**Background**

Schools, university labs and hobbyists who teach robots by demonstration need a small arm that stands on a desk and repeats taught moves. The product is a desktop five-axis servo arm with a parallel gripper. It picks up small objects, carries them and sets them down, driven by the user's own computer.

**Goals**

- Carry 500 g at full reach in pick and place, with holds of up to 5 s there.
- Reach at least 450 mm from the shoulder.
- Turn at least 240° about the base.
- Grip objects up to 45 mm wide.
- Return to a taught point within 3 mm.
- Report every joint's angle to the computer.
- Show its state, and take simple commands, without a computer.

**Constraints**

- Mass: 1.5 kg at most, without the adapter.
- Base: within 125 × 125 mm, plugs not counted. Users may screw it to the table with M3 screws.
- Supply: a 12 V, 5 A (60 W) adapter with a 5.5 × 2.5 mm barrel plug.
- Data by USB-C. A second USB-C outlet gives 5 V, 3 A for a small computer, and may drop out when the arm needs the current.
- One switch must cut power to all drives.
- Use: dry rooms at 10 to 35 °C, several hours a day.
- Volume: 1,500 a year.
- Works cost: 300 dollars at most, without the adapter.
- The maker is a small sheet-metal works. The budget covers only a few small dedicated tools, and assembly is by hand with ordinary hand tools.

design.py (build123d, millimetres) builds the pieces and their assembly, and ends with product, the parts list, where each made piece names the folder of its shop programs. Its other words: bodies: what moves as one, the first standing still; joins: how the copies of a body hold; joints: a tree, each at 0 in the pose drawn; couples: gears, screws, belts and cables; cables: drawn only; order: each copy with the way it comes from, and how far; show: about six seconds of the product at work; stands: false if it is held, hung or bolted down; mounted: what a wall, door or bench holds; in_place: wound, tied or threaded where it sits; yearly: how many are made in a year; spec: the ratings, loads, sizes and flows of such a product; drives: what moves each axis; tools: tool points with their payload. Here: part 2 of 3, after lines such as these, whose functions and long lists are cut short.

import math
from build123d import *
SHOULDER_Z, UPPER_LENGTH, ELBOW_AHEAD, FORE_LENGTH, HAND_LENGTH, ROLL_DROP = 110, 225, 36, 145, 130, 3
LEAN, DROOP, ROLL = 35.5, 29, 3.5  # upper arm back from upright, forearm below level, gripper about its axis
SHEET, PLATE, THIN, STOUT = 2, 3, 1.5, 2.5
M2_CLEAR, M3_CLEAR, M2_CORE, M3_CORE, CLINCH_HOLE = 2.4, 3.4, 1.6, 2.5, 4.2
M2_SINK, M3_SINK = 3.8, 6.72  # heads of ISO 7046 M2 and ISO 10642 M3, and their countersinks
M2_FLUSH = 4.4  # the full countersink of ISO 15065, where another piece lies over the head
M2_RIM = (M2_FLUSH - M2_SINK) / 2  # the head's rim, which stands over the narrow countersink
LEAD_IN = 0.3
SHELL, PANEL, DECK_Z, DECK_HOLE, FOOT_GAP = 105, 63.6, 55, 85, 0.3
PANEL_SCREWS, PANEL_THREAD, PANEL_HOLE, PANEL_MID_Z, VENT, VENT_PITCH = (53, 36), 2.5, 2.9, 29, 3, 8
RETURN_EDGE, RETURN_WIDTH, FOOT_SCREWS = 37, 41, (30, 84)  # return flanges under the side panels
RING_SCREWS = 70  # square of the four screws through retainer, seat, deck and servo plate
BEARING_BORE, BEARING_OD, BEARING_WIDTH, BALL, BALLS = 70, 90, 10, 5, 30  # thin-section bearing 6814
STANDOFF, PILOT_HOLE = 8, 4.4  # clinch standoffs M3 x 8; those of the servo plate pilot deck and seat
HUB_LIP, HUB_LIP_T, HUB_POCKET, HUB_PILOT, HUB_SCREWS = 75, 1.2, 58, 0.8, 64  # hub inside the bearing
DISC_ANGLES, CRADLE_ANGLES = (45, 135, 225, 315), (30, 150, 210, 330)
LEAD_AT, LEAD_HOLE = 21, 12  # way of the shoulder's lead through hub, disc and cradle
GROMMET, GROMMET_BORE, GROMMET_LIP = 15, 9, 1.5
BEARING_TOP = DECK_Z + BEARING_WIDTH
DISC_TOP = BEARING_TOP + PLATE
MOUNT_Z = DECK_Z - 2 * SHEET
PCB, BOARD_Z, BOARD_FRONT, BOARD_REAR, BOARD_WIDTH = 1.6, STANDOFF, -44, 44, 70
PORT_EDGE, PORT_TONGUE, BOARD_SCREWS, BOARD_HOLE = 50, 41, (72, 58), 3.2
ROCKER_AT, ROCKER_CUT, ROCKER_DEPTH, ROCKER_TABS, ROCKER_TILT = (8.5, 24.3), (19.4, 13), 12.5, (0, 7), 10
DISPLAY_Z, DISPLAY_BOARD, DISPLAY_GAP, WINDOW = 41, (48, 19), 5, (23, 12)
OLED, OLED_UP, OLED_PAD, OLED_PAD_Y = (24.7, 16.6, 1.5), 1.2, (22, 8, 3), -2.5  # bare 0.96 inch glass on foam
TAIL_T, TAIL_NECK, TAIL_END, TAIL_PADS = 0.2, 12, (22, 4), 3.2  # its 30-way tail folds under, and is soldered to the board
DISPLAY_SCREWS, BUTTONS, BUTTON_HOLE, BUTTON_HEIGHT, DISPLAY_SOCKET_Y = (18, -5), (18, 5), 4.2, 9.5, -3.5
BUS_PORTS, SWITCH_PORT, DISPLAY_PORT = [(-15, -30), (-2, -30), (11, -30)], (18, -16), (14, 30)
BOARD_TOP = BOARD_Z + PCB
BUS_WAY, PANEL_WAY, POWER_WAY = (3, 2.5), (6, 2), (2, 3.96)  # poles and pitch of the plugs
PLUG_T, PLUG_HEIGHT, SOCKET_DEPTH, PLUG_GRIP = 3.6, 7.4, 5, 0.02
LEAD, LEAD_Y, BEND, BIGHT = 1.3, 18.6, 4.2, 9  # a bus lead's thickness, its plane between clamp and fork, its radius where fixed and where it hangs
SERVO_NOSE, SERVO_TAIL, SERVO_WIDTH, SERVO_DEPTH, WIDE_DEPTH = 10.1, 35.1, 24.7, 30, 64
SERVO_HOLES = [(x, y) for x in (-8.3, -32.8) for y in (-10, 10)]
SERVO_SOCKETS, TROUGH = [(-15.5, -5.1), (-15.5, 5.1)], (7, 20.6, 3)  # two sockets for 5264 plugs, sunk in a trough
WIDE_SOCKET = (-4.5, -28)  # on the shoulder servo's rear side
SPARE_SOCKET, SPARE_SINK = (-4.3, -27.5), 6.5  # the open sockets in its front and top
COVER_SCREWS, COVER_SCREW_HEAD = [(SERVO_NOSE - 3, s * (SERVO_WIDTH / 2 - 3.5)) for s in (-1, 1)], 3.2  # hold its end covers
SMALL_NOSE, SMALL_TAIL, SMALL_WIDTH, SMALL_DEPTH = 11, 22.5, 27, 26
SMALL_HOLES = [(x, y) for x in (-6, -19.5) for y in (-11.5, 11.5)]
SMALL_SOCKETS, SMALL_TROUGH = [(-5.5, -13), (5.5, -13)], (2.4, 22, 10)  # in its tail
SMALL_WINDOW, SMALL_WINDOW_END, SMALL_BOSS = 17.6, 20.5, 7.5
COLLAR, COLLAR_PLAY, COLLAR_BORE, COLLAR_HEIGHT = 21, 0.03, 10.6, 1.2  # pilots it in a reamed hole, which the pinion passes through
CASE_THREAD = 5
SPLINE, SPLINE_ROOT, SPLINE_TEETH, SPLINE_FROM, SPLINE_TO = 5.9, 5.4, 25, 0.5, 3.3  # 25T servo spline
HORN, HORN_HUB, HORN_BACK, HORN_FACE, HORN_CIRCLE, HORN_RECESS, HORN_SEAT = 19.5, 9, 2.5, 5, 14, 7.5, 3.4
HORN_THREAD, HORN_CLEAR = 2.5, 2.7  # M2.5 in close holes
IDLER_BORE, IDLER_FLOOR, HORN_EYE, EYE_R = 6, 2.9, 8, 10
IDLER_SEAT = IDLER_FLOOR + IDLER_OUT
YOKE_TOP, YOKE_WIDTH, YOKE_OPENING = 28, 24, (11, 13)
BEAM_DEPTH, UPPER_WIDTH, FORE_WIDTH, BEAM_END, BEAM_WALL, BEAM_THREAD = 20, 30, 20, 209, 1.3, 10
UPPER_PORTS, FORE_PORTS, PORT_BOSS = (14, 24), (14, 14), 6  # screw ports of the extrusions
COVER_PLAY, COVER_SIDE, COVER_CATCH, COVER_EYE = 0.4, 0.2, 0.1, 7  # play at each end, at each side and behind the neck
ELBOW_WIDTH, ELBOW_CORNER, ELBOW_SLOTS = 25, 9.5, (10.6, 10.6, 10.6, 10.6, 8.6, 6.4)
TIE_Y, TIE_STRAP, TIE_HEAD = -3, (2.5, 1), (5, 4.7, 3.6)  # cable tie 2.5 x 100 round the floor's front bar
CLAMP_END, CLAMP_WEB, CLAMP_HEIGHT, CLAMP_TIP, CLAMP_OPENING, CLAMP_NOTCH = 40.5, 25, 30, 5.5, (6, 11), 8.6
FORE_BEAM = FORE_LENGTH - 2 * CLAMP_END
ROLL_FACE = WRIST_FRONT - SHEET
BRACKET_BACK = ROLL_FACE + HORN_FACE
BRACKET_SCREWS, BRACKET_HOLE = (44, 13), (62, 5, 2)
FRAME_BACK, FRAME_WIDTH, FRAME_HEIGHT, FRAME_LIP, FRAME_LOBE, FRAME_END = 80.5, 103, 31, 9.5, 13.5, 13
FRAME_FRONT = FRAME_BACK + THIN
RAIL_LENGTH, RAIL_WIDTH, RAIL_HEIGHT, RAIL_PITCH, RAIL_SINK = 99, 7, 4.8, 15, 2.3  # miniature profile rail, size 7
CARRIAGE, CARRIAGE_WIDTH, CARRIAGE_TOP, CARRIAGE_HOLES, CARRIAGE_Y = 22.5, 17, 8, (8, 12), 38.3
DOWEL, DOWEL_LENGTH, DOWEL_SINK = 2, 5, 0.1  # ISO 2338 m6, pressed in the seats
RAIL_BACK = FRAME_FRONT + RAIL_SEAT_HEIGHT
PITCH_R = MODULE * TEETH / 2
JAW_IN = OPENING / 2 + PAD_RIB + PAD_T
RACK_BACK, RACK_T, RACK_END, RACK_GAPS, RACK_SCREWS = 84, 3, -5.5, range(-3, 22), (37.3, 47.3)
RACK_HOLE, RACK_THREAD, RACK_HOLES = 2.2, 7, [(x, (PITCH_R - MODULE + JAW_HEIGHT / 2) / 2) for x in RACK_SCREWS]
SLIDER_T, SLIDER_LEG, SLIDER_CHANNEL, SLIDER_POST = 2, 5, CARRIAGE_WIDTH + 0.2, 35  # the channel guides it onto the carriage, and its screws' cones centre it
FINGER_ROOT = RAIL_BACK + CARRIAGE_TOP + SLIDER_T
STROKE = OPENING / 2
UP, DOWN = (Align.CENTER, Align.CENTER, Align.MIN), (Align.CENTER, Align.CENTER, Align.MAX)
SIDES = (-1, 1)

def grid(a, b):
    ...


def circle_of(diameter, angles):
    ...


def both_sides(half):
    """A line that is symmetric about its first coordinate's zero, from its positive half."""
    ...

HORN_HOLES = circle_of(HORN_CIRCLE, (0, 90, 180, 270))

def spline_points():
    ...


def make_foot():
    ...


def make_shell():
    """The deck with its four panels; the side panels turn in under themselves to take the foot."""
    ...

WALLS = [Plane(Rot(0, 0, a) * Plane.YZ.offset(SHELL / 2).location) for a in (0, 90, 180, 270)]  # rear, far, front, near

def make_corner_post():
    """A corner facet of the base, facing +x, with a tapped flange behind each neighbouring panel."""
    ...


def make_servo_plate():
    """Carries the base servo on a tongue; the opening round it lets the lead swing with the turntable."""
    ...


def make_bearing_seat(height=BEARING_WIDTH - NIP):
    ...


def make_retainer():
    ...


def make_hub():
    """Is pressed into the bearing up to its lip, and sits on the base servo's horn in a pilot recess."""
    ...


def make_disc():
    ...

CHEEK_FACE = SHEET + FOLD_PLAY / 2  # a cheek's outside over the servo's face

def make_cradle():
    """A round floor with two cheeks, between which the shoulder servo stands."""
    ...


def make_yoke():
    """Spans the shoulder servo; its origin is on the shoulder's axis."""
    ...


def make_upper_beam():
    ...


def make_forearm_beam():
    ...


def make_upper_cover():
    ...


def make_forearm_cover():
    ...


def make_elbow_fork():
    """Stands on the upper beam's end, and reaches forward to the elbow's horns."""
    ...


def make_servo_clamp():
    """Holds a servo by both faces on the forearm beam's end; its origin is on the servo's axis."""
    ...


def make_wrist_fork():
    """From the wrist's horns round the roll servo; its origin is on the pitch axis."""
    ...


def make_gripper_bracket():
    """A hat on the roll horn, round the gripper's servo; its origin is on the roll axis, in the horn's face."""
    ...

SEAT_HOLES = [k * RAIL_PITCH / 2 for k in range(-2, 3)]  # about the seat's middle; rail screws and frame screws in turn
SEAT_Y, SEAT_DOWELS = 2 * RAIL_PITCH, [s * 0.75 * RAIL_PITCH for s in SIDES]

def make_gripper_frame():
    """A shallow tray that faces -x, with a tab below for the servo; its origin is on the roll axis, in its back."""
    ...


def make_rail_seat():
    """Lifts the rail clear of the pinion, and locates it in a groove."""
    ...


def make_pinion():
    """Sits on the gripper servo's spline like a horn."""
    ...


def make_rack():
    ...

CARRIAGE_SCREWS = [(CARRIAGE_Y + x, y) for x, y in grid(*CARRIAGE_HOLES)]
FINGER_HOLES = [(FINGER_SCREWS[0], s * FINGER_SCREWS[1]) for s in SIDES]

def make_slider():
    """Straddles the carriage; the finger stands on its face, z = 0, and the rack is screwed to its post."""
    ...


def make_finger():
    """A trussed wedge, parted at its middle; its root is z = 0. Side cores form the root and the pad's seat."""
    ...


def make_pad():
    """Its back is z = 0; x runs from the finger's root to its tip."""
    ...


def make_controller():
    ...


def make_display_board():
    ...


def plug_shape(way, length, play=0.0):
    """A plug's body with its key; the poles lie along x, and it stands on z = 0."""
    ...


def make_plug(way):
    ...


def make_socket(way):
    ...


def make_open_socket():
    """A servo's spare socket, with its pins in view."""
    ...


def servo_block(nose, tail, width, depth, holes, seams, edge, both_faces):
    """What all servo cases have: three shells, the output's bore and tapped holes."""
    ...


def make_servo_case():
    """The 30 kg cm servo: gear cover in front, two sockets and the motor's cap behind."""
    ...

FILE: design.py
def make_shoulder_servo_case():
    """The 65 kg cm servo; +y is its front."""
    with BuildPart() as case:
        add(servo_block(SERVO_NOSE, SERVO_TAIL, SERVO_WIDTH, WIDE_DEPTH, SERVO_HOLES, (6, WIDE_DEPTH - 6), 0.3, True))
        with Locations((SPARE_SOCKET[0], SERVO_WIDTH / 2, SPARE_SOCKET[1] - 1)):
            Box(10.6, 2 * SPARE_SINK, 7, mode=Mode.SUBTRACT)
        with Locations((SERVO_NOSE, 0, SPARE_SOCKET[1])):
            Box(2 * SPARE_SINK, 11, 7, mode=Mode.SUBTRACT)
        for face in (Plane.XY, Plane((0, 0, -WIDE_DEPTH), (1, 0, 0), (0, 0, -1))):  # sunk heads of the covers' screws
            with BuildSketch(face), Locations(*COVER_SCREWS):
                Circle(COVER_SCREW_HEAD / 2 + 0.2)
                Circle(COVER_SCREW_HEAD / 2, mode=Mode.SUBTRACT)
                add(recess(COVER_SCREW_HEAD / 2, "cross"))
            extrude(amount=-1, mode=Mode.SUBTRACT)
        with Locations(WIDE_PLUG):
            add(plug_shape(BUS_WAY, PLUG_HEIGHT, -PLUG_GRIP), mode=Mode.SUBTRACT)
    return case.part


def make_small_servo_case():
    """The 12 kg cm servo: a collar and a boss in front, two sockets in a trough in its tail."""
    with BuildPart() as case:
        add(servo_block(SMALL_NOSE, SMALL_TAIL, SMALL_WIDTH, SMALL_DEPTH, SMALL_HOLES, (7, 20), 0.8, False))
        with BuildSketch():
            Circle((COLLAR - COLLAR_PLAY) / 2)
            Circle(COLLAR_BORE / 2, mode=Mode.SUBTRACT)
            with Locations((0.3 - SMALL_WINDOW_END, 0)):
                RectangleRounded(SMALL_BOSS, SMALL_WINDOW - 0.6, 1.5, align=(Align.MIN, Align.CENTER))
        extrude(amount=COLLAR_HEIGHT)
        chamfer(case.edges().group_by(Axis.Z)[-1], LEAD_IN)
        with Locations((-SMALL_TAIL, 0, SMALL_SOCKETS[0][1])):
            Box(*SMALL_TROUGH, align=(Align.MIN, Align.CENTER, Align.CENTER), mode=Mode.SUBTRACT)
        with Locations(*SMALL_PLUGS):
            add(plug_shape(BUS_WAY, PLUG_HEIGHT, -PLUG_GRIP), mode=Mode.SUBTRACT)
    return case.part


def facing(origin, z, x):
    return Plane(origin, x_dir=x, z_dir=z).location


SERVO_PLUGS = [facing((x, y, TROUGH[2] + SOCKET_DEPTH - SERVO_DEPTH), (0, 0, -1), (0, 1, 0)) for x, y in SERVO_SOCKETS]
WIDE_PLUG = facing((WIDE_SOCKET[0], SOCKET_DEPTH - SERVO_WIDTH / 2, WIDE_SOCKET[1]), (0, -1, 0), (1, 0, 0))
SMALL_PLUGS = [facing((SMALL_TROUGH[0] + SOCKET_DEPTH - SMALL_TAIL, y, z), (-1, 0, 0), (0, 1, 0)) for y, z in SMALL_SOCKETS]
FRONT_SOCKET = facing((SPARE_SOCKET[0], SERVO_WIDTH / 2 - SPARE_SINK, SPARE_SOCKET[1]), (0, 1, 0), (1, 0, 0))
TOP_SOCKET = facing((SERVO_NOSE - SPARE_SINK, 0, SPARE_SOCKET[1]), (1, 0, 0), (0, 1, 0))


def make_servo_output():
    with BuildPart() as output:
        with Locations((0, 0, SPLINE_FROM)):
            Cylinder(HORN_EYE / 2, 4.9, align=DOWN)
        with BuildSketch(Plane.XY.offset(SPLINE_FROM)):
            Polygon(*spline_points(), align=None)
        extrude(amount=SPLINE_TO - SPLINE_FROM)
        with Locations((0, 0, SPLINE_TO)):
            Cylinder(3 / 2, 7, align=DOWN, mode=Mode.SUBTRACT)
    return output.part


def servo_disc(floor):
    """What horn and idler have in common; the servo's face is z = 0."""
    with BuildPart() as disc:
        with BuildSketch(Plane.XZ):
            Polygon((0, SPLINE_FROM), (HORN_HUB / 2, SPLINE_FROM), (HORN_HUB / 2, HORN_BACK), (HORN / 2, HORN_BACK), (HORN / 2, HORN_FACE - LEAD_IN),
                    (HORN / 2 - LEAD_IN, HORN_FACE), (HORN_RECESS / 2, HORN_FACE), (HORN_RECESS / 2, floor), (0, floor), align=None)
        revolve(axis=Axis.Z)
        with Locations(*HORN_HOLES):
            Hole(HORN_THREAD / 2)
    return disc.part


def make_horn():
    with BuildPart() as horn:
        add(servo_disc(HORN_SEAT))
        with BuildSketch():
            Polygon(*spline_points(), align=None)
        extrude(amount=HORN_FACE, mode=Mode.SUBTRACT)
    return horn.part


def make_idler():
    with BuildPart() as idler:
        add(servo_disc(IDLER_FLOOR))
        Hole(IDLER_BORE / 2)
    return idler.part


BALL_CIRCLE = (BEARING_BORE + BEARING_OD) / 2


def bearing_ring(inside, outside):
    with BuildPart() as ring:
        with BuildSketch(Plane.XZ) as section:
            with Locations(((inside + outside) / 4, BEARING_WIDTH / 2)):
                Rectangle((outside - inside) / 2, BEARING_WIDTH)
            chamfer(section.vertices(), 0.4)
            with Locations((BALL_CIRCLE / 2, BEARING_WIDTH / 2)):
                Circle(BALL * 0.52, mode=Mode.SUBTRACT)
        revolve(axis=Axis.Z)
    return ring.part


def make_bearing_outer_ring():
    with BuildPart() as ring:
        add(bearing_ring(BALL_CIRCLE + BALL * 0.6, BEARING_OD))
        with BuildSketch(Plane.XZ):  # shields
            with Locations((BALL_CIRCLE / 2 + 0.2, BEARING_WIDTH / 2)), GridLocations(1, BEARING_WIDTH - 1.4, 1, 2):
                Rectangle(BALL * 0.6, 0.4)
        revolve(axis=Axis.Z)
    return ring.part


def make_bearing_inner_ring():
    return bearing_ring(BEARING_BORE, BALL_CIRCLE - BALL * 0.6)


def make_bearing_balls():
    with BuildPart() as balls:
        with BuildSketch(Plane.XZ):  # cage
            with Locations((BALL_CIRCLE / 2, BEARING_WIDTH / 2 + BALL * 0.2)):
                Rectangle(BALL * 0.35, BALL * 0.8)
        revolve(axis=Axis.Z)
        with Locations((0, 0, BEARING_WIDTH / 2)), PolarLocations(BALL_CIRCLE / 2, BALLS):
            Sphere(BALL / 2)
    return balls.part


def rail_section(play):
    w, n, h = RAIL_WIDTH / 2 + play, RAIL_WIDTH / 2 - 0.6 + play, RAIL_HEIGHT
    with BuildSketch(Plane.YZ) as section:
        Polygon(*both_sides([(w, -play), (w, h * 0.45), (n, h * 0.58), (n, h * 0.68), (w, h * 0.8), (w, h * 0.95 + play), (w - h * 0.05, h + play)]), align=None)
    return section.sketch


def make_rail():
    with BuildPart() as rail:
        extrude(rail_section(0), amount=RAIL_LENGTH / 2, both=True)
        chamfer(rail.edges().filter_by(Axis.X).group_by(Axis.Z)[0], LEAD_IN)
        with Locations((0, 0, RAIL_HEIGHT)), GridLocations(RAIL_PITCH, 1, 7, 1):
            CounterBoreHole(M2_CLEAR / 2, 4.2 / 2, RAIL_SINK)
    return rail.part


def make_carriage():
    with BuildPart() as carriage:
        with Locations((0, 0, CARRIAGE_TOP)):
            Box(13.5, CARRIAGE_WIDTH, CARRIAGE_TOP - 1.5, align=DOWN)
        chamfer(carriage.edges().filter_by(Axis.X).group_by(Axis.Z)[-1], LEAD_IN)
        with Locations((0, 0, 1.5)):  # end caps
            Box(CARRIAGE, CARRIAGE_WIDTH - 0.5, CARRIAGE_TOP - 1.8, align=UP)
        extrude(rail_section(0.05), amount=CARRIAGE, both=True, mode=Mode.SUBTRACT)
        with Locations(*[(x, y, CARRIAGE_TOP) for x, y in grid(*CARRIAGE_HOLES)]):
            Cylinder(2 / 2, 2.5, align=DOWN, mode=Mode.SUBTRACT)
    return carriage.part


def make_switch_housing():
    length, width = ROCKER_CUT[0] - 0.2, ROCKER_CUT[1]
    with BuildPart() as housing:
        Box(21, 15, 2, align=UP)
        fillet(housing.edges().filter_by(Axis.Z), 1)
        Box(length - 0.1, width - 0.3, ROCKER_DEPTH, align=DOWN)
        with BuildSketch(Plane.XZ):  # snap wedges
            Polygon((length / 2 - 0.2, -SHEET), (length / 2 - 0.2, -8), (length / 2 + 0.55, -SHEET - 0.4), (length / 2 + 0.55, -SHEET), align=None)
            mirror(about=Plane.YZ)
        extrude(amount=width * 0.22, both=True)
        with Locations((0, 0, -4.6)):
            Box(length - 2.3, width - 1.7, 21, align=UP, mode=Mode.SUBTRACT)
        with Locations(Location((0, 0, 1), (90, 0, 0))):
            Cylinder(0.65, width - 0.8, mode=Mode.SUBTRACT)
        with Locations(*[(x, 0, -ROCKER_DEPTH) for x in ROCKER_TABS]):
            Box(0.8, 4.8, 7.5, align=DOWN)
    return housing.part


def make_switch_rocker():
    r = ROCKER_CUT[0] / 2 - 1.4
    rise = 1.3 + r * math.tan(math.radians(ROCKER_TILT))
    with BuildPart() as rocker:
        with BuildSketch(Plane.XZ):
            Circle(r)
            Polygon((0, 1.3), (-r, rise), (-r, -2), (r, -2), (r, rise), align=None, mode=Mode.INTERSECT)
        extrude(amount=ROCKER_CUT[1] / 2 - 1, both=True)
        Cylinder(0.6, ROCKER_CUT[1] - 0.9, rotation=(90, 0, 0))
    return rocker.part


def make_button_body():
    with BuildPart() as body:
        Box(6, 6, 3.5, align=UP)
        with GridLocations(1, 4.5, 1, 2):
            Box(9, 0.7, 0.3, align=UP)
        with Locations((0, 0, 2.2)):
            Cylinder(3.7 / 2, 2, align=UP, mode=Mode.SUBTRACT)
    return body.part


def make_button():
    with BuildPart() as button:
        with Locations((0, 0, BUTTON_HEIGHT)):
            Cylinder(3.5 / 2, BUTTON_HEIGHT - 2.7, align=DOWN)
        chamfer(button.faces().sort_by(Axis.Z)[-1].edges(), 0.15)
    return button.part


def make_display():
    """The glass and its folded tail; the board's face is z = 0."""
    edge, high = OLED_UP + OLED[1] / 2, OLED_PAD[2] + OLED[2] / 2
    with BuildPart() as display:
        with BuildSketch(Plane.YZ):
            with Locations((edge, high / 2)):
                Circle(high / 2)
                Circle(high / 2 - TAIL_T, mode=Mode.SUBTRACT)
                Rectangle(high, high, align=(Align.MAX, Align.CENTER), mode=Mode.SUBTRACT)
            with Locations((edge, 0)):
                Rectangle(edge - TAIL_PADS, TAIL_T, align=(Align.MAX, Align.MIN))
        extrude(amount=TAIL_NECK / 2, both=True)
        with Locations((0, TAIL_PADS - 1)):
            Box(*TAIL_END, TAIL_T, align=(Align.CENTER, Align.MIN, Align.MIN))
        with Locations((0, OLED_UP, OLED_PAD[2])):
            Box(*OLED, align=UP)
    return display.part


def make_display_pad():
    with BuildPart() as pad:
        Box(*OLED_PAD, align=UP)
    return pad.part


def make_cable_tie():
    """Drawn tight round the front bar of the elbow fork's floor and the lead under it."""
    (width, t), front, rear = TIE_STRAP, -ELBOW_WIDTH / 2, -YOKE_OPENING[0] / 2
    with BuildSketch() as held:
        Polygon((front, -LEAD), (rear, -LEAD), (rear, SHEET), (front, SHEET), align=None)
    with BuildPart() as tie:
        with BuildSketch(Plane.XZ):
            offset(held.sketch, t)
            add(held.sketch, mode=Mode.SUBTRACT)
        extrude(amount=width / 2, both=True)
        with Locations((rear - t, 0, -LEAD)):
            Box(*TIE_HEAD, align=DOWN)
    return tie.part


def make_dowel():
    with BuildPart() as dowel:
        Cylinder(DOWEL / 2, DOWEL_LENGTH, align=UP)
        chamfer(dowel.edges().filter_by(GeomType.CIRCLE), 0.2)
    return dowel.part


def make_screw(d, length, head, height, drive="cross"):
    """A screw with a domed head; it bears on z = 0."""
    with BuildPart() as screw:
        with BuildSketch(Plane.XZ):
            with BuildLine():
                Polyline((head * 0.25, height), (0, height), (0, -length), (d * 0.38, -length), (d / 2, d * 0.12 - length), (d / 2, 0), (head / 2, 0), (head / 2, height * 0.35))
                ThreePointArc((head / 2, height * 0.35), (head * 0.41, height * 0.76), (head * 0.25, height))
            make_face()
        revolve(axis=Axis.Z)
        extrude(Plane.XY.offset(height) * recess(d, drive), amount=-height * 0.6, mode=Mode.SUBTRACT)
    return screw.part


def recess(d, drive):
    with BuildSketch() as shape:
        if drive == "hex":
            RegularPolygon(d * (0.375 if d < 3 else 1 / 3), 6, major_radius=False)
        else:
            Rectangle(d, d * 0.24)
            Rectangle(d * 0.24, d)
    return shape.sketch


def make_countersunk_screw(d, length, head, cone, drive="cross"):
    """Its head is a 90 degree cone of that diameter, cut back to the head's."""
    with BuildPart() as screw:
        with BuildSketch(Plane.XZ):
            Polygon((0, 0), (0, -length), (d * 0.4, -length), (d / 2, d * 0.1 - length), (d / 2, (d - cone) / 2), (cone / 2, 0), align=None)
            Rectangle(head, 2 * length, mode=Mode.INTERSECT)
        revolve(axis=Axis.Z)
        extrude(recess(d, drive), amount=-d * 0.35, mode=Mode.SUBTRACT)
    return screw.part


def make_cap_screw(d, length, head):
    with BuildPart() as screw:
        Cylinder(head / 2, d, align=UP)
        Cylinder(d / 2, length, align=DOWN)
        extrude(Plane.XY.offset(d) * recess(d, "hex"), amount=-d * 0.55, mode=Mode.SUBTRACT)
    return screw.part


def make_grommet():
    with BuildPart() as grommet:
        Cylinder(LEAD_HOLE / 2, PLATE + SHEET, align=UP)
        with Locations((0, 0, -GROMMET_LIP), (0, 0, PLATE + SHEET)):
            Cylinder(GROMMET / 2, GROMMET_LIP, align=UP)
        Hole(GROMMET_BORE / 2)
        fillet([edge for end in (0, -1) for edge in grommet.edges().group_by(Axis.Z)[end]], 0.8)
    return grommet.part


def make_clinch_nut():
    with BuildPart() as nut:
        Cylinder(6.3 / 2, 1.5, align=UP)
        Cylinder(CLINCH_HOLE / 2, 0.9, align=DOWN)
        Hole(3 / 2)
    return nut.part


def make_clinch_standoff():
    with BuildPart() as standoff:
        Cylinder(CLINCH_HOLE / 2, STANDOFF, align=UP)
        Hole(3 / 2)
    return standoff.part


def make_hexagon_standoff():
    with BuildPart() as standoff:
        with BuildSketch():
            RegularPolygon(2, 6, major_radius=False, rotation=30)
            Circle(2 / 2, mode=Mode.SUBTRACT)
        extrude(amount=DISPLAY_GAP)
    return standoff.part


# ======== Where everything stands

X, Y, Z = Vector(1, 0, 0), Vector(0, 1, 0), Vector(0, 0, 1)
BASE = Location()
UPPER = Location((0, 0, SHOULDER_Z), (0, LEAN, 0))  # z along the beam, x to its rear
ELBOW = UPPER * Pos(-ELBOW_AHEAD, 0, UPPER_LENGTH)
FORE = Location(ELBOW.position, (0, -DROOP, 0))  # -x along the beam
WRIST = Pos((FORE * Pos(-FORE_LENGTH, 0, 0)).position)  # -x along the tool
HAND = WRIST * Location((0, 0, -ROLL_DROP), (ROLL, 0, 0))
CLAMPS = [FORE, FORE * Location((-FORE_LENGTH, 0, 0), (0, 0, 180))]
FORE_BEAM_AT = FORE * facing((-CLAMP_END, 0, 0), -X, Z)
JAWS = [HAND * facing((0, 0, 0), -X, s * Y) for s in SIDES]
REAR = WALLS[0].location
DISPLAY_AT = REAR * Pos(0, DISPLAY_Z, -SHEET - DISPLAY_GAP - PCB)
SWITCH_AT = REAR * Pos(*ROCKER_AT)

BASE_SERVO = Pos(0, 0, MOUNT_Z)
SHOULDER_SERVO = facing((0, -WIDE_DEPTH / 2, SHOULDER_Z), -Y, Z)
ELBOW_SERVO, WRIST_SERVO = [c * facing((0, SERVO_DEPTH / 2, 0), Y, X) for c in CLAMPS]
ROLL_SERVO = WRIST * facing((-ROLL_FACE, 0, -ROLL_DROP), -X, Z)
GRIP_SERVO = HAND * facing((-FRAME_BACK, 0, 0), -X, Z)


def axle(link, side, depth):
    return link * facing((0, side * depth / 2, 0), side * Y, X)


HORNS = [BASE_SERVO, axle(UPPER, -1, WIDE_DEPTH), axle(ELBOW, 1, SERVO_DEPTH), axle(WRIST, -1, SERVO_DEPTH), HAND * facing((-ROLL_FACE, 0, 0), -X, Z)]
IDLERS = [axle(UPPER, 1, WIDE_DEPTH), axle(ELBOW, -1, SERVO_DEPTH), axle(WRIST, 1, SERVO_DEPTH)]
UNDER_YOKE = (HORNS[1], IDLERS[0])
FLIP = Rot(180, 0, 0)


def on(place, points, z=0):
    return [place * Pos(x, y, z) for x, y in points]


def under(place, points, z=0):
    return [p * FLIP for p in on(place, points, z)]


def through_cheeks(servo, depth):
    return on(servo, SERVO_HOLES, CHEEK_FACE) + under(servo, SERVO_HOLES, -depth - CHEEK_FACE)

BUS_SOCKETS = on(BASE, BUS_PORTS, BOARD_TOP)
PANEL_SOCKETS = [Pos(*DISPLAY_PORT, BOARD_TOP), DISPLAY_AT * Pos(0, DISPLAY_SOCKET_Y) * FLIP]
POWER_SOCKET = Pos(*SWITCH_PORT, BOARD_TOP)
SEATED = Pos(0, 0, 1)
BUS_PLUGS = [*[socket * SEATED for socket in BUS_SOCKETS], BASE_SERVO * SERVO_PLUGS[0], SHOULDER_SERVO * WIDE_PLUG,
             *[s * p for s in (ELBOW_SERVO, WRIST_SERVO) for p in SERVO_PLUGS], *[ROLL_SERVO * p for p in SMALL_PLUGS], GRIP_SERVO * SMALL_PLUGS[0]]
DISPLAY_HOLES, BUTTON_SPOTS = [[(s * y, z) for s in SIDES] for y, z in (DISPLAY_SCREWS, BUTTONS)]

if __name__ == "__main__":
    post, horn, idler, clamp, output = make_corner_post(), make_horn(), make_idler(), make_servo_clamp(), make_servo_output()
    servo, small_servo, carriage, rail_seat = make_servo_case(), make_small_servo_case(), make_carriage(), make_rail_seat()
    rack, slider, finger, pad = make_rack(), make_slider(), make_finger(), make_pad()
    bus_plug, bus_socket, panel_plug, panel_socket = make_plug(BUS_WAY), make_socket(BUS_WAY), make_plug(PANEL_WAY), make_socket(PANEL_WAY)
    button_body, button, open_socket, dowel = make_button_body(), make_button(), make_open_socket(), make_dowel()
    nut, standoff, pillar = make_clinch_nut(), make_clinch_standoff(), make_hexagon_standoff()
    m3 = {length: make_screw(3, length, 5.6, 2.4) for length in (5, 8, 10, 16)}
    m2 = {length: make_screw(2, length, 4, 1.6) for length in (4, 6)}
    sunk_m2 = {length: make_countersunk_screw(2, length, M2_SINK, M2_FLUSH) for length in (4, 6, 8)}
    horn_screw = make_screw(HORN_THREAD, 5, 4.5, 1.7)
    foot_screw, rail_screw = make_countersunk_screw(3, 8, M3_SINK, M3_SINK, "hex"), make_cap_screw(2, 6, 3.8)
    centre_screw, yoke_screw = make_screw(3, 6, 7, 1.4), make_screw(3, 10, 8.5, 1.6)
    beam_screw, finger_screw, panel_screw = make_screw(3, 10, 5.7, 1.65, "hex"), make_screw(2.2, 9.5, 4.2, 1.8), make_screw(PANEL_THREAD, 5, 5, 2.1)
    assembly = Compound(children=[
        BASE * make_foot(),  # Foot-1
        BASE * make_shell(),  # Shell-1
        *[Rot(0, 0, a) * post for a in DISC_ANGLES],  # Corner post
        BASE_SERVO * make_servo_plate(),  # Servo plate-1
        Pos(0, 0, DECK_Z) * make_bearing_seat(),  # Bearing seat-1
        Pos(0, 0, DECK_Z) * make_bearing_outer_ring(),  # Bearing outer ring-1
        Pos(0, 0, DECK_Z) * make_bearing_balls(),  # Bearing balls-1
        Pos(0, 0, DECK_Z) * make_bearing_inner_ring(),  # Bearing inner ring-1
        Pos(0, 0, BEARING_TOP) * make_retainer(),  # Retainer-1
        Pos(0, 0, DECK_Z) * make_hub(),  # Hub-1
        Pos(0, 0, BEARING_TOP) * make_disc(),  # Disc-1
        Pos(0, 0, DISC_TOP) * make_cradle(),  # Cradle-1
        Pos(LEAD_AT, 0, BEARING_TOP) * make_grommet(),  # Grommet-1
        UPPER * make_yoke(),  # Yoke-1
        UPPER * Pos(0, 0, YOKE_TOP) * make_upper_beam(),  # Upper beam-1
        UPPER * Pos(0, 0, YOKE_TOP + COVER_PLAY) * make_upper_cover(),  # Upper cover-1
        UPPER * Pos(0, 0, BEAM_END) * make_elbow_fork(),  # Elbow fork-1
        UPPER * Pos(0, TIE_Y, BEAM_END) * make_cable_tie(),  # Cable tie-1
        *[place * clamp for place in CLAMPS],  # Servo clamp
        FORE_BEAM_AT * make_forearm_beam(),  # Forearm beam-1
        FORE_BEAM_AT * Pos(0, 0, COVER_PLAY) * make_forearm_cover(),  # Forearm cover-1
        WRIST * make_wrist_fork(),  # Wrist fork-1
        HAND * Pos(-BRACKET_BACK, 0, 0) * make_gripper_bracket(),  # Gripper bracket-1
        HAND * Pos(-FRAME_BACK, 0, 0) * make_gripper_frame(),  # Gripper frame-1
        *[jaw * Pos(SEAT_Y, 0, FRAME_FRONT) * rail_seat for jaw in JAWS],  # Rail seat
        *[jaw * Pos(SEAT_Y + y, 0, FRAME_BACK + DOWEL_SINK) * dowel for jaw in JAWS for y in SEAT_DOWELS],  # Dowel
        JAWS[0] * Pos(0, 0, RAIL_BACK) * make_rail(),  # Rail-1
        *[jaw * Pos(CARRIAGE_Y, 0, RAIL_BACK) * carriage for jaw in JAWS],  # Carriage
        GRIP_SERVO * make_pinion(),  # Pinion-1
        *[jaw * Pos(0, 0, RACK_BACK) * rack for jaw in JAWS],  # Rack
        *[jaw * Pos(0, 0, FINGER_ROOT) * slider for jaw in JAWS],  # Slider
        *[jaw * Pos(0, 0, FINGER_ROOT) * finger for jaw in JAWS],  # Finger
        *[jaw * facing((JAW_IN, 0, FINGER_ROOT), -X, Z) * pad for jaw in JAWS],  # Pad
        *[place * servo for place in (BASE_SERVO, ELBOW_SERVO, WRIST_SERVO)],  # Servo case
        *[HORNS[k] * output for k in (0, 2, 3)],  # Servo output
        SHOULDER_SERVO * make_shoulder_servo_case(),  # Shoulder servo case-1
        HORNS[1] * output,  # Shoulder servo output-1
        SHOULDER_SERVO * FRONT_SOCKET * open_socket,  # Shoulder servo socket-1
        SHOULDER_SERVO * TOP_SOCKET * open_socket,  # Shoulder servo top socket-1
        *[place * small_servo for place in (ROLL_SERVO, GRIP_SERVO)],  # Small servo case
        *[place * output for place in (HORNS[4], GRIP_SERVO)],  # Small servo output
        *[place * horn for place in HORNS],  # Horn
        *[place * idler for place in IDLERS],  # Idler
        Pos(0, 0, BOARD_Z) * make_controller(),  # Controller-1
        DISPLAY_AT * make_display_board(),  # Display board-1
        DISPLAY_AT * Pos(0, 0, PCB) * make_display(),  # Display-1
        DISPLAY_AT * Pos(0, OLED_PAD_Y, PCB) * make_display_pad(),  # Display pad-1
        *[place * button_body for place in on(DISPLAY_AT, BUTTON_SPOTS, PCB)],  # Button body
        *[place * button for place in on(DISPLAY_AT, BUTTON_SPOTS, PCB)],  # Button
        SWITCH_AT * make_switch_housing(),  # Power switch-1
        SWITCH_AT * Location((0, 0, 1), (0, -ROCKER_TILT, 0)) * make_switch_rocker(),  # Power switch rocker-1
        *[place * bus_socket for place in BUS_SOCKETS],  # Bus socket
        *[place * bus_plug for place in BUS_PLUGS],  # Bus plug
        *[place * panel_socket for place in PANEL_SOCKETS],  # Panel socket
        *[place * SEATED * panel_plug for place in PANEL_SOCKETS],  # Panel plug
        POWER_SOCKET * make_socket(POWER_WAY),  # Power socket-1
        POWER_SOCKET * SEATED * make_plug(POWER_WAY),  # Power plug-1
        *[place * nut for place in on(BASE, grid(*FOOT_SCREWS), PLATE + SHEET)],  # Clinch nut
        *[place * standoff for place in on(BASE_SERVO, grid(RING_SCREWS, RING_SCREWS))],  # Pilot standoff
        *[place * standoff for place in on(BASE, grid(*BOARD_SCREWS))],  # Board standoff
        *[place * pillar for place in on(DISPLAY_AT, DISPLAY_HOLES, PCB)],  # Display standoff
        *[place * foot_screw for place in under(BASE, grid(*FOOT_SCREWS))],  # Foot screw
        *[place * panel_screw for wall in WALLS for place in on(wall.location * Pos(0, PANEL_MID_Z), grid(*PANEL_SCREWS))],  # Panel screw
        *[place * m3[5] for place in on(BASE, grid(*BOARD_SCREWS), BOARD_TOP)],  # Board screw
        *[place * m2[4] for place in under(DISPLAY_AT, DISPLAY_HOLES) + on(DISPLAY_AT, DISPLAY_HOLES, PCB + DISPLAY_GAP + SHEET)],  # Display screw
        *[place * m3[16] for place in on(BASE, grid(RING_SCREWS, RING_SCREWS), DISC_TOP)],  # Ring screw
        *[place * m3[8] for place in on(BASE, circle_of(HUB_SCREWS, DISC_ANGLES), DISC_TOP)],  # Disc screw
        *[place * m3[10] for place in on(BASE, circle_of(HUB_SCREWS, CRADLE_ANGLES), DISC_TOP + SHEET)],  # Cradle screw
        *[place * Pos(0, 0, M2_RIM) * sunk_m2[6] for place in on(BASE_SERVO, SERVO_HOLES, SHEET) + through_cheeks(SHOULDER_SERVO, WIDE_DEPTH) + through_cheeks(ELBOW_SERVO, SERVO_DEPTH) + through_cheeks(WRIST_SERVO, SERVO_DEPTH)],  # Case screw
        *[place * m2[6] for place in on(ROLL_SERVO, SMALL_HOLES, SHEET) + on(GRIP_SERVO, SMALL_HOLES, THIN)],  # Small case screw
        *[place * Pos(0, 0, HORN_SEAT) * centre_screw for place in HORNS + [GRIP_SERVO]],  # Centre screw
        *[place * Pos(0, 0, IDLER_SEAT) * centre_screw for place in IDLERS],  # Idler screw
        *[place * horn_screw for disc in HORNS + IDLERS for place in on(disc, HORN_HOLES, HORN_FACE + (STOUT if disc in UNDER_YOKE else SHEET))],  # Horn screw
        *[place * yoke_screw for place in under(UPPER, grid(*UPPER_PORTS), YOKE_TOP - STOUT)],  # Yoke screw
        *[place * beam_screw for place in on(UPPER, grid(*UPPER_PORTS), BEAM_END + SHEET) + under(FORE_BEAM_AT, grid(*FORE_PORTS), -SHEET) + on(FORE_BEAM_AT, grid(*FORE_PORTS), FORE_BEAM + SHEET)],  # Beam screw
        *[place * m2[4] for place in on(JAWS[0], grid(*BRACKET_SCREWS), FRAME_FRONT)],  # Frame screw
        *[place * sunk_m2[6] for jaw in JAWS for place in under(jaw, [(SEAT_Y + y, 0) for y in SEAT_HOLES[1::2]], FRAME_BACK)],  # Seat screw
        *[place * rail_screw for jaw in JAWS for place in on(jaw, [(SEAT_Y + y, 0) for y in SEAT_HOLES[::2]], RAIL_BACK + RAIL_HEIGHT - RAIL_SINK)],  # Rail screw
        *[place * sunk_m2[4] for jaw in JAWS for place in on(jaw, CARRIAGE_SCREWS, FINGER_ROOT)],  # Carriage screw
        *[place * sunk_m2[8] for jaw in JAWS for place in under(jaw, RACK_HOLES, RACK_BACK - M2_RIM)],  # Rack screw
        *[place * finger_screw for jaw in JAWS for place in under(jaw, FINGER_HOLES, FINGER_ROOT - SLIDER_LEG)],  # Finger screw
    ])


# ======== The product

def n(name, *numbers):
    return [f"{name}-{k}" for k in numbers]


def run(name, first, last):
    return n(name, *range(first, last + 1))


def at(place, x=0, y=0, z=0):
    return [round(v, 3) for v in (place * Pos(x, y, z)).position]


def way(place, x=0, y=0, z=0):
    return [round(v, 5) for v in ((place * Pos(x, y, z)).position - place.position).normalized()]


def put(copies, place, direction, travel=15, **more):
    return {"put": [copies] if isinstance(copies, str) else copies, "from": way(place, *direction), "travel": travel, **more}


def led(copies, place, *moves):
    """A step of several straight moves, from the place outward."""
    return {"put": [copies] if isinstance(copies, str) else copies, "path": [[round(v, 3) for v in (place * Pos(*m)).position - place.position] for m in moves]}


def made(folder, material, finish):
    return {"folder": folder, "material": material, "finish": finish}


def thread(male, d, start, end):
    return {"male": male, "d": d, "pitch": {2: 0.4, 2.5: 0.45, 3: 0.5}[d], "from": start, "to": end}


def case_threads(holes, depth, both_faces):
    front = [thread(False, 2, [x, y, 0], [x, y, -CASE_THREAD]) for x, y in holes]
    rear = [thread(False, 2, [x, y, -depth], [x, y, CASE_THREAD - depth]) for x, y in holes] + [thread(False, 3, [0, 0, -depth - IDLER_SEAT], [0, 0, 7 - depth - IDLER_SEAT])]
    return front + rear * both_faces


def unit(name, material, finish, grams, **more):
    return {"bought": name, "material": material, "finish": finish, "grams": grams, **more}


def screw(name, finish="blackened steel"):
    return {"bought": name, "finish": finish}


def special_screw(name, d, length, grams, sunk=0):
    return unit(name, "steel", "blackened steel", grams, threads=[thread(True, d, [0, 0, -sunk], [0, 0, -length])])


BLACK, SERVO_BLACK = "#3a3a3c anodised", "#1c1c1d plastic"
FOLDED, MACHINED, EXTRUDED, GEAR_STEEL = "aluminium 5052-H32", "aluminium 6061-T6", "aluminium 6063-T6", "stainless steel 420"
SERVO_30 = "bus servo 30 kg cm, 11.1 V 3 A, 1:345, 12-bit magnetic encoder, two shafts"
SERVO_65 = "bus servo 65 kg cm, 12.6 V 5 A, 12-bit magnetic encoder, two shafts"
SERVO_12 = "bus servo 12 kg cm, 11.1 V 1.2 A, magnetic encoder"
BEARING = "thin section bearing 6814-ZZ, 70 x 90 x 10, deep groove, shielded"
GUIDE = "profile rail and carriage miniature 7, standard, 99 long, two carriages, 0.98 kN"
ROCKER = "snap-in power switch with rocker, one pole, 24 V 10 A"
TACT = "tactile switch 6 x 6 x 9.5, surface mount, 1.6 N"
SHAFT = [thread(False, 3, [0, 0, SPLINE_TO], [0, 0, SPLINE_TO - 7])]
DISC_THREADS = [thread(False, HORN_THREAD, [x, y, HORN_FACE], [x, y, HORN_BACK]) for x, y in HORN_HOLES]
PINION_TURN = round(math.degrees(STROKE / PITCH_R), 2)
FOLD = 90 - LEAN - DROOP  # the forearm's angle from lying alongside the upper beam
AT_TABLE = {"shoulder": -75, "elbow": 48, "wrist pitch": -63}


def jaw_body(k):
    return [f"{name}-{k}" for name in ("Carriage", "Rack", "Slider", "Finger", "Pad")] + run("Carriage screw", 4 * k - 3, 4 * k) + run("Rack screw", 2 * k - 1, 2 * k) + run("Finger screw", 2 * k - 1, 2 * k)


SHUT = {copy: [-STROKE * v for v in way(place, 1)] for k, place in enumerate(JAWS, 1) for copy in jaw_body(k)}


def horn_screws(k):
    return run("Horn screw", 4 * k - 3, 4 * k)


def horn_steps(k, place, idler=None):
    steps = [put(f"Horn-{k}", place, Z), put(f"Centre screw-{k}", place, Z)]
    return steps + ([put(f"Idler-{idler}", place, -Z), put(f"Idler screw-{idler}", place, -Z)] if idler else [])


def cheek_screws(first, servo):
    return [put(run("Case screw", first, first + 3), servo, Z), put(run("Case screw", first + 4, first + 7), servo, -Z)]


def fork_screws(horn, idler):
    return [put(horn_screws(horn), HORNS[horn - 1], Z), put(horn_screws(5 + idler), IDLERS[idler - 1], Z)]


def group(name, *steps):
    return {"group": name, "steps": list(steps)}


def hinge(name, parent, child, place, axis, low, high):
    return {"name": name, "type": "hinge", "on": parent, "moves": child, "at": at(place), "axis": way(place, *axis), "range": [low, high]}


def drive(joint, case, output, stall, speed):
    """No continuous torque is published; such servos hold a quarter of stall for good."""
    return {"joint": joint, "by": [case, output], "rated": round(stall / 4, 2), "peak": stall, "speed": speed, "brake": False}


def via(body, place, *points, r=BEND):
    """Corners of a lead's way, and the radius that rounds them."""
    return [(body, (place * Pos(*point)).position, r) for point in points]


def out_of(body, plug, rise=BEND, r=BEND):
    """A lead's end on its plug, and its first corner on the plug's axis."""
    return via(body, plug, (0, 0, PLUG_HEIGHT), (0, 0, PLUG_HEIGHT + rise), r=r)


def into(*words, **more):
    return out_of(*words, **more)[::-1]


def lead(*runs, d=LEAD, finish="black rubber"):
    """Straight runs with an arc at each corner."""
    corners = [corner for part in runs for corner in part]
    stops = [(*corners[0][:2], corners[1][1] - corners[0][1])]
    for (_, a, _), (body, b, r), (_, c, _) in zip(corners, corners[1:], corners[2:]):
        before, after = (b - a).normalized(), (c - b).normalized()
        half = math.radians(before.get_angle(after)) / 2
        reach, rise = r * math.tan(half), r / math.cos(half) - r
        stops += [(body, b - before * reach, before), (body, b + (after - before).normalized() * rise, before + after), (body, b + after * reach, after)]
    stops.append((*corners[-1][:2], corners[-1][1] - corners[-2][1]))
    apart = [stops[0]] + [stop for last, stop in zip(stops, stops[1:]) if (stop[1] - last[1]).length > 0.1]
    return {"d": d, "finish": finish, "through": [[body, at(BASE, *point), way(BASE, *heading)] for body, point, heading in apart]}


def along_clamp(clamp, plug):
    """From a socket over the servo's back, in through the clamp's fold and on into the forearm's channel."""
    gap = -(SERVO_TAIL + CLAMP_END - SHEET) / 2
    return out_of("forearm", plug) + via("forearm", clamp, (gap, -LEAD_Y, 0), (gap, 0, 0))


def switch_wire(pole, tab, *corners):
    r, end = 6, -ROCKER_DEPTH - 7.5
    return lead(out_of("base", POWER_SOCKET * SEATED * Pos(pole * POWER_WAY[1] / 2, 0), corners[0][2] - BOARD_TOP - PLUG_HEIGHT - 1, r), via("base", BASE, *corners, r=r),
                via("base", SWITCH_AT, (tab, 0, end - r), (tab, 0, end), r=r), d=1.8, finish="red plastic")


# Supply rails
#   12 V 5 A    from the outside adapter: barrel jack, 5 A fuse, cut-off for a reversed supply or one over 13.7 V, shunt, and the power switch, which is the only stop and cuts all drives
#   5 V 5 A     the USB-C outlet's own converter, behind a blocking diode and a shunt; off until a sink is plugged in
#   5 V 2 A     converter for the logic and the buzzer, and through a 1.5 A limiter for the module ports
#   3.3 V 0.8 A linear regulator: both processors, serial bridge, bus buffer, current amplifier, display
# Each servo holds its own motor driver and magnetic encoder; there are no brakes or fans. A driver chops, so a servo that holds a load takes only its winding's heat from the supply.
#   500 g at full reach   torque     winding             heat    from 12 V
#   shoulder              4.2 N m    3.3 A in 2.5 ohm    27 W    2.3 A
#   elbow                 2.0 N m    2.0 A in 3.7 ohm    15 W    1.25 A
#   wrist pitch           0.8 N m    0.8 A in 3.7 ohm    2.5 W   0.2 A
#   gripper, half stall   0.6 N m    0.6 A in 9.3 ohm    3.3 W   0.3 A; with logic and idle servos 4.4 A in all
# The motion processor measures the whole current, ports 2 and 3 and the outlet. Over 5 A in all it sheds the outlet, then slows the move; over 3 A at a port for a second it lowers that port's torque limits.
# Bus leads are the servos' own: flat, three cores of AWG 22 (0.33 mm2) for ground, 12 V and half-duplex data, with 3 A plugs. Each port has a resettable fuse that holds 2.6 A and opens by 5 A.
#   bus port 1 -> base servo (3 A stalled)
#   bus port 2 -> shoulder (2.3 A at full load, 4.8 A stalled)
#   bus port 3 -> elbow (3 A stalled) -> wrist pitch (3 A) -> wrist roll (1.2 A) -> gripper (1.2 A); 1.8 A together at full load
#   panel port -> display and buttons, six cores; switch port -> power switch, two cores of 0.75 mm2
#   the fourth bus port, the three I2C ports and the serial port are spare, for the user's modules
# In the base each lead has a loop that lets the foot lie beside the shell. At each joint it hangs in a free bight for the whole range.
# At elbow and wrist the bight winds onto the idler, and the lead crosses the plane of the clamp's cheek only where that never comes
TIED = (-(ELBOW_WIDTH + BEAM_DEPTH) / 4, BEAM_END - LEAD / 2)  # x and z of the elbow's lead under the fork's floor
BEHIND, RISER = SERVO_WIDTH / 2 + 2, LEAD_AT + 3  # x between the shoulder servo and the yoke's sweep, and at the grommet's outer side
CABLES = [
    lead(out_of("base", BUS_PLUGS[0], 28), via("base", BASE, (-15, -46, 46), (-31, -44, 45), (-46, -29, 44), (-44, -17, 42), (-4, -17, 42), (-4, -17, 17.4)), into("base", BUS_PLUGS[3])),
    lead(out_of("base", BUS_PLUGS[1], 19, BIGHT), via("base", BASE, (12.5, -22, 37), (12.5, 40, 37), (-22, 40, 37), (-22, 17, 45), (13, 17, 45), r=BIGHT), via("base", BASE, (13, -1.2, 45), (RISER, -1.2, 45)),
         via("turntable", BASE, (RISER, -1.2, 74), (BEHIND, -3, 84), (BEHIND, -4, 93), (SERVO_WIDTH / 2 + PLUG_HEIGHT - SOCKET_DEPTH + BEND, -4, 99)),
         into("turntable", BUS_PLUGS[4])),
    lead(out_of("base", BUS_PLUGS[2], 13, BIGHT), via("base", BASE, (13, 45, 31), (-27, 45, 31), (-27, 23, 34), (RISER, 23, 42), r=BIGHT), via("base", BASE, (RISER, 1.2, 42), r=5),
         via("turntable", BASE, (RISER, 1.2, 74), (BEHIND, 6, 84), (BEHIND, 6, 112), (BEHIND, 17, 112), (BEHIND, 17, 76), (BEHIND, 28, 76), (BEHIND, 28, 114), r=5),
         via("upper arm", UPPER, (3, 2.5, 19), (3, 2.5, BEAM_END - 2), (TIED[0], 2.5, TIED[1]), (TIED[0], -LEAD_Y, TIED[1])),
         via("upper arm", ELBOW, (24, -LEAD_Y, -52), (0, -LEAD_Y, -52), r=BIGHT), into("forearm", BUS_PLUGS[6])),
    lead(along_clamp(CLAMPS[0], BUS_PLUGS[5]), along_clamp(CLAMPS[1], BUS_PLUGS[7])[::-1]),
    lead(out_of("forearm", BUS_PLUGS[8]), via("wrist", WRIST, (14, LEAD_Y, -36), r=2 * BIGHT), via("wrist", WRIST, (-31.5, LEAD_Y, -29.7)), into("wrist", BUS_PLUGS[10])),
    lead(out_of("wrist", BUS_PLUGS[9], 8), via("wrist", WRIST, (-41, 32, -34), r=BIGHT), via("hand", HAND, (-61, 32, -31), r=BIGHT), into("hand", BUS_PLUGS[11], 8)),
    lead(out_of("base", PANEL_SOCKETS[0] * SEATED, 6), via("base", BASE, (-34, 33, 24), (-34, 20, 24), (28.5, 24, 24), (28.5, 24, 37.5)), into("base", PANEL_SOCKETS[1] * SEATED, 7), d=1.2, finish="grey plastic"),
    switch_wire(1, ROCKER_TABS[0], (10, -42, 43), (29, -42, 43), (42, -29, 40), (39, -27, ROCKER_AT[1]), (26.5, -10, ROCKER_AT[1])),
    switch_wire(-1, ROCKER_TABS[1], (5, -46, 47), (30, -46, 47), (46, -30, 44), (43, -27, 28), (23, -6, 27.5)),
]

product = {
    "name": "Desktop five-axis servo arm with parallel gripper",
    "yearly": 1500,
    "pieces": {
        "Foot": made("foot", FOLDED, BLACK),
        "Shell": made("shell", FOLDED, BLACK),
        "Corner post": made("corner_post", FOLDED, BLACK),
        "Servo plate": made("servo_plate", FOLDED, BLACK),
        "Bearing seat": made("bearing_seat", MACHINED, BLACK),
        "Retainer": made("retainer", FOLDED, BLACK),
        "Hub": made("hub", MACHINED, BLACK),
        "Disc": made("disc", FOLDED, BLACK),
        "Cradle": made("cradle", FOLDED, BLACK),
        "Yoke": made("yoke", FOLDED, BLACK),
        "Upper beam": made("upper_beam", EXTRUDED, BLACK),
        "Upper cover": made("upper_cover", "PVC", "#303032 plastic"),
        "Elbow fork": made("elbow_fork", FOLDED, BLACK),
        "Servo clamp": made("servo_clamp", FOLDED, BLACK),
        "Forearm beam": made("forearm_beam", EXTRUDED, BLACK),
        "Forearm cover": made("forearm_cover", "PVC", "#303032 plastic"),
        "Wrist fork": made("wrist_fork", FOLDED, BLACK),
        "Gripper bracket": made("gripper_bracket", FOLDED, BLACK),
        "Gripper frame": made("gripper_frame", FOLDED, BLACK),
        "Rail seat": made("rail_seat", MACHINED, BLACK),
        "Pinion": made("pinion", GEAR_STEEL, "stainless steel"),
        "Rack": made("rack", GEAR_STEEL, "stainless steel"),
        "Slider": made("slider", MACHINED, BLACK),
        "Finger": made("finger", "PA6-GF30", "#2c2c2e plastic"),
        "Pad": made("pad", "silicone", "black rubber"),
        "Controller": made("controller", "FR4", "black plastic"),
        "Display board": made("display_board", "FR4", "black plastic"),
        "Servo case": unit(SERVO_30, "pa6, glass-filled", SERVO_BLACK, 50, threads=case_threads(SERVO_HOLES, SERVO_DEPTH, True)),
        "Servo output": unit(SERVO_30, "steel", "steel", 2, threads=SHAFT),
        "Shoulder servo case": unit(SERVO_65, "aluminium", SERVO_BLACK, 135, threads=case_threads(SERVO_HOLES, WIDE_DEPTH, True)),
        "Shoulder servo output": unit(SERVO_65, "steel", "steel", 2, threads=SHAFT),
        "Shoulder servo socket": unit(SERVO_65, "pa66", "white plastic", 0.3),
        "Shoulder servo top socket": unit(SERVO_65, "pa66", "white plastic", 0.3),
        "Small servo case": unit(SERVO_12, "pa6, glass-filled", SERVO_BLACK, 31, threads=case_threads(SMALL_HOLES, SMALL_DEPTH, False)),
        "Small servo output": unit(SERVO_12, "steel", "steel", 2, threads=SHAFT),
        "Horn": unit("servo horn, disc 19.5, 25T spline, four M2.5 on a circle of 14, as supplied with the servo", "aluminium", BLACK, 1.9, threads=DISC_THREADS),
        "Idler": unit("servo idler, disc 19.5 with acetal bush of bore 6, four M2.5 on a circle of 14, as supplied with the servo", "aluminium, acetal bush", BLACK, 1.8, threads=DISC_THREADS),
        "Bearing outer ring": unit(BEARING, "bearing steel", "ground steel", 64),
        "Bearing inner ring": unit(BEARING, "bearing steel", "ground steel", 54),
        "Bearing balls": unit(BEARING, "steel balls in a brass cage", "brass", 17),
        "Rail": unit(GUIDE, "bearing steel", "ground steel", 22),
        "Carriage": unit(GUIDE, "bearing steel", "blackened steel", 10, threads=[thread(False, 2, [x, y, CARRIAGE_TOP], [x, y, CARRIAGE_TOP - 2.5]) for x, y in grid(*CARRIAGE_HOLES)]),
        "Display": unit("OLED glass 0.96 inch, 24.7 x 16.6, 128 x 64, SSD1306, solder tail of 30 ways at 0.7, 3.3 V 20 mA", "glass", "black plastic", 1.4),
        "Display pad": unit("double-sided foam tape 22 x 8 x 3", "foam", "black rubber", 0.1),
        "Button body": unit(TACT, "pa6", "black plastic", 0.25),
        "Button": unit(TACT, "pom", "black plastic", 0.08),
        "Power switch": unit(ROCKER, "pa66", "black plastic", 2.8),
        "Power switch rocker": unit(ROCKER, "pa66", "black plastic", 0.9),
        "Bus socket": unit("keyed board socket 5267, 3 poles, 2.5 pitch, 3 A", "pa66", "white plastic", 0.3),
        "Bus plug": unit("keyed plug 5264, 3 poles, 2.5 pitch, 3 A, for AWG 22 to 28", "pa66", "black plastic", 0.3),
        "Panel socket": unit("keyed board socket, 6 poles, 2.0 pitch, 2 A", "pa66", "white plastic", 0.4),
        "Panel plug": unit("keyed plug, 6 poles, 2.0 pitch, 2 A", "pa66", "white plastic", 0.4),
        "Power socket": unit("keyed board socket, 2 poles, 3.96 pitch, 10 A", "pa66", "white plastic", 0.5),
        "Power plug": unit("keyed plug, 2 poles, 3.96 pitch, 10 A", "pa66", "white plastic", 0.5),
        "Grommet": unit("open grommet for hole 12, panel 5, bore 9", "rubber EPDM", "black rubber", 0.7),
        "Clinch nut": {"bought": "CLINCH M3"},
        "Board standoff": {"bought": "STANDOFF M3x8"},
        "Pilot standoff": {"bought": "STANDOFF M3x8"},
        "Dowel": {"bought": "ISO2338 2x5"},
        "Cable tie": unit("cable tie 2.5 x 100, nylon, 80 N", "pa66", "black plastic", 0.1, flexible=True),
        "Display standoff": unit("hexagon standoff M2 x 5, female-female, 4 across flats, brass", "brass", "brass", 0.45, threads=[thread(False, 2, [0, 0, z], [0, 0, DISPLAY_GAP / 2]) for z in (0, DISPLAY_GAP)]),
        "Foot screw": screw("ISO10642 M3x8"),
        "Panel screw": screw("ISO7045 M2.5x5"),
        "Board screw": screw("ISO7045 M3x5", "zinc steel"),
        "Display screw": screw("ISO7045 M2x4"),
        "Ring screw": screw("ISO7045 M3x16", "chrome"),

        "Disc screw": screw("ISO7045 M3x8", "chrome"),
        "Cradle screw": screw("ISO7045 M3x10", "chrome"),
        "Case screw": special_screw("countersunk screw ISO 7046 M2 x 6, cross recess", 2, 6, 0.15, 1.2),
        "Small case screw": screw("ISO7045 M2x6"),
        "Centre screw": special_screw("wafer head screw M3 x 6, head 7, cross recess", 3, 6, 0.6),
        "Idler screw": special_screw("wafer head screw M3 x 6, head 7, cross recess", 3, 6, 0.6),
        "Horn screw": special_screw("pan head screw JIS B 1111 M2.5 x 5, head 4.5, cross recess, 8.8", HORN_THREAD, 5, 0.3),
        "Yoke screw": special_screw("wafer head screw M3 x 10, head 8.5, cross recess", 3, 10, 1.1),
        "Beam screw": screw("ISO7380 M3x10"),
        "Frame screw": screw("ISO7045 M2x4"),
        "Seat screw": special_screw("countersunk screw ISO 7046 M2 x 6, cross recess", 2, 6, 0.15, 1.2),
        "Rail screw": screw("ISO4762 M2x6", "stainless steel"),
        "Carriage screw": special_screw("countersunk screw ISO 7046 M2 x 4, cross recess", 2, 4, 0.11, 1.2),
        "Rack screw": special_screw("countersunk screw ISO 7046 M2 x 8, cross recess", 2, 8, 0.19, 1.2),
        "Finger screw": screw("TAPPING 2.2x9.5"),
    },
    "bodies": {
        "base": ["Foot-1"],
        "turntable": ["Hub-1", "Disc-1", "Cradle-1", "Grommet-1", "Bearing inner ring-1", "Servo output-1", "Horn-1", "Centre screw-1", *horn_screws(1), *run("Disc screw", 1, 4), *run("Cradle screw", 1, 4),
                      "Shoulder servo case-1", "Shoulder servo socket-1", "Shoulder servo top socket-1", "Idler screw-1", *run("Case screw", 5, 12), "Bus plug-5"],
        "upper arm": ["Yoke-1", "Upper beam-1", "Upper cover-1", "Elbow fork-1", "Cable tie-1", "Shoulder servo output-1", "Servo output-2", *n("Horn", 2, 3), *n("Idler", 1, 2), *n("Centre screw", 2, 3),
                      *horn_screws(2), *horn_screws(3), *horn_screws(6), *horn_screws(7), *run("Yoke screw", 1, 4), *run("Beam screw", 1, 4)],
        "forearm": ["Forearm beam-1", "Forearm cover-1", *n("Servo clamp", 1, 2), *n("Servo case", 2, 3), *n("Idler screw", 2, 3), *run("Case screw", 13, 28), *run("Beam screw", 5, 12), *run("Bus plug", 6, 9)],
        "wrist": ["Wrist fork-1", "Servo output-3", "Horn-4", "Idler-3", "Centre screw-4", *horn_screws(4), *horn_screws(8), "Small servo case-1", *run("Small case screw", 1, 4), *n("Bus plug", 10, 11)],
        "hand": ["Gripper bracket-1", "Gripper frame-1", "Rail-1", *n("Rail seat", 1, 2), *run("Dowel", 1, 4), "Small servo output-1", "Horn-5", "Centre screw-5", *horn_screws(5), "Small servo case-2",
                 *run("Small case screw", 5, 8), *run("Frame screw", 1, 4), *run("Seat screw", 1, 4), *run("Rail screw", 1, 6), "Bus plug-12"],
        "pinion": ["Pinion-1", "Small servo output-2", "Centre screw-6"],
        "jaw 1": jaw_body(1),
        "jaw 2": jaw_body(2),
        "rocker": ["Power switch rocker-1"],
        "button 1": ["Button-1"],
        "button 2": ["Button-2"],
    },
    # Screws into metal get medium threadlocker and are listed without it
    "joins": [
        *[[nut, "Shell-1", "press"] for nut in run("Clinch nut", 1, 4)],
        *[[standoff, "Servo plate-1", "press"] for standoff in run("Pilot standoff", 1, 4)],
        *[[standoff, "Foot-1", "press"] for standoff in run("Board standoff", 1, 4)],
        *[[dowel, seat, "press"] for dowel, seat in zip(run("Dowel", 1, 4), n("Rail seat", 1, 1, 2, 2))],
        ["Hub-1", "Bearing inner ring-1", "press"], ["Cable tie-1", "Elbow fork-1", "tie"], ["Display pad-1", "Display board-1", "glue"], ["Display-1", "Display pad-1", "glue"],
        ["Upper cover-1", "Upper beam-1", "snap"], ["Forearm cover-1", "Forearm beam-1", "snap"], ["Power switch-1", "Shell-1", "snap"], ["Grommet-1", "Disc-1", "snap"],
        ["Pad-1", "Finger-1", "snap"], ["Pad-2", "Finger-2", "snap"],  # the studs locate the pads, which are also primed and bonded
        *[[part, "Controller-1", "solder"] for part in (*run("Bus socket", 1, 3), "Panel socket-1", "Power socket-1")],
        *[[part, "Display board-1", "solder"] for part in ("Display-1", "Button body-1", "Button body-2", "Panel socket-2")],
        *[[plug, socket, "press"] for plug, socket in zip(run("Bus plug", 1, 12) + ["Panel plug-1", "Panel plug-2", "Power plug-1"], [
            *run("Bus socket", 1, 3), "Servo case-1", "Shoulder servo case-1", *n("Servo case", 2, 2, 3, 3), *n("Small servo case", 1, 1, 2), *n("Panel socket", 1, 2), "Power socket-1"])],
    ],
    "joints": [
        hinge("base", "base", "turntable", BASE_SERVO, Z, -135, 135),
        hinge("shoulder", "turntable", "upper arm", UPPER, Y, -120 - LEAN, 120 - LEAN),
        hinge("elbow", "upper arm", "forearm", ELBOW, Y, -4 - FOLD, 266 - FOLD),
        hinge("wrist pitch", "forearm", "wrist", WRIST, Y, -100 - DROOP, 100 - DROOP),
        hinge("wrist roll", "wrist", "hand", HAND * Pos(-ROLL_FACE, 0, 0), X, -120 - ROLL, 120 - ROLL),
        hinge("gripper", "hand", "pinion", GRIP_SERVO, Z, 0, PINION_TURN),
        *[{"name": f"jaw {k + 1}", "type": "slide", "on": "hand", "moves": f"jaw {k + 1}", "at": at(jaw, CARRIAGE_Y, 0, RAIL_BACK + RAIL_HEIGHT), "axis": way(jaw, -1), "range": [0, STROKE]} for k, jaw in enumerate(JAWS)],
        hinge("power", "base", "rocker", SWITCH_AT * Pos(0, 0, 1), Y, 0, 2 * ROCKER_TILT),
        *[{"name": f"button {k + 1}", "type": "slide", "on": "base", "moves": f"button {k + 1}", "at": at(DISPLAY_AT, *spot, PCB + BUTTON_HEIGHT), "axis": way(DISPLAY_AT, z=-1), "range": [0, 0.25]} for k, spot in enumerate(BUTTON_SPOTS)],
    ],
    "couples": [{"follows": f"jaw {k}", "drive": "gripper", "ratio": STROKE / PINION_TURN, "between": [f"Rack-{k}", "Pinion-1"]} for k in (1, 2)],
    "drives": [
        drive("base", "Servo case-1", "Servo output-1", 2.94, 316),
        drive("shoulder", "Shoulder servo case-1", "Shoulder servo output-1", 6.07, 316),  # 6.37 N m at 12.6 V, here at 12 V
        drive("elbow", "Servo case-2", "Servo output-2", 2.94, 316),
        drive("wrist pitch", "Servo case-3", "Servo output-3", 2.94, 316),
        drive("wrist roll", "Small servo case-1", "Small servo output-1", 1.18, 300),
        drive("gripper", "Small servo case-2", "Small servo output-2", 1.18, 300),
    ],
    "tools": [{"on": "Gripper frame-1", "at": at(HAND, -HAND_LENGTH), "payload_kg": 0.5}],
    "cables": CABLES,
    "order": [
        group("base drive", put("Servo plate-1", BASE, Z), put(run("Pilot standoff", 1, 4), BASE, -Z), put(["Servo case-1", "Servo output-1"], BASE, -Z),
              put(run("Case screw", 1, 4), BASE, Z), *horn_steps(1, BASE), put("Bus plug-4", BASE, -Z)),
        group("shell", put("Shell-1", BASE, Z),
              *[led(nut, BASE, (0, 0, 3), (0, -math.copysign(20, y), 0), (0, 0, -15)) for nut, (x, y) in zip(run("Clinch nut", 1, 4), grid(*FOOT_SCREWS))],
              *[led(post, BASE, (0, -1.1 * y, 0), (0, 0, -2.05), (0, -23 * y, 0), (0, 0, -60)) for post, (x, y) in zip(run("Corner post", 1, 4), circle_of(2, DISC_ANGLES))],
              *[put(run("Panel screw", 4 * k + 1, 4 * k + 4), wall.location, Z) for k, wall in enumerate(WALLS)]),
        group("bearing", put("Hub-1", BASE, Z), put(["Bearing outer ring-1", "Bearing inner ring-1", "Bearing balls-1"], BASE, Z)),
        # The stack is built from above on the standoffs of the base drive, each piece lying on the last
        put("@base drive", BASE, Z), put("@shell", BASE, Z, 60), put("Bearing seat-1", BASE, Z), put("@bearing", BASE, Z), put(horn_screws(1), BASE, Z),
        put("Retainer-1", BASE, Z), put(run("Ring screw", 1, 4), BASE, Z, 25),
        put("Disc-1", BASE, Z), put(run("Disc screw", 1, 4), BASE, Z),
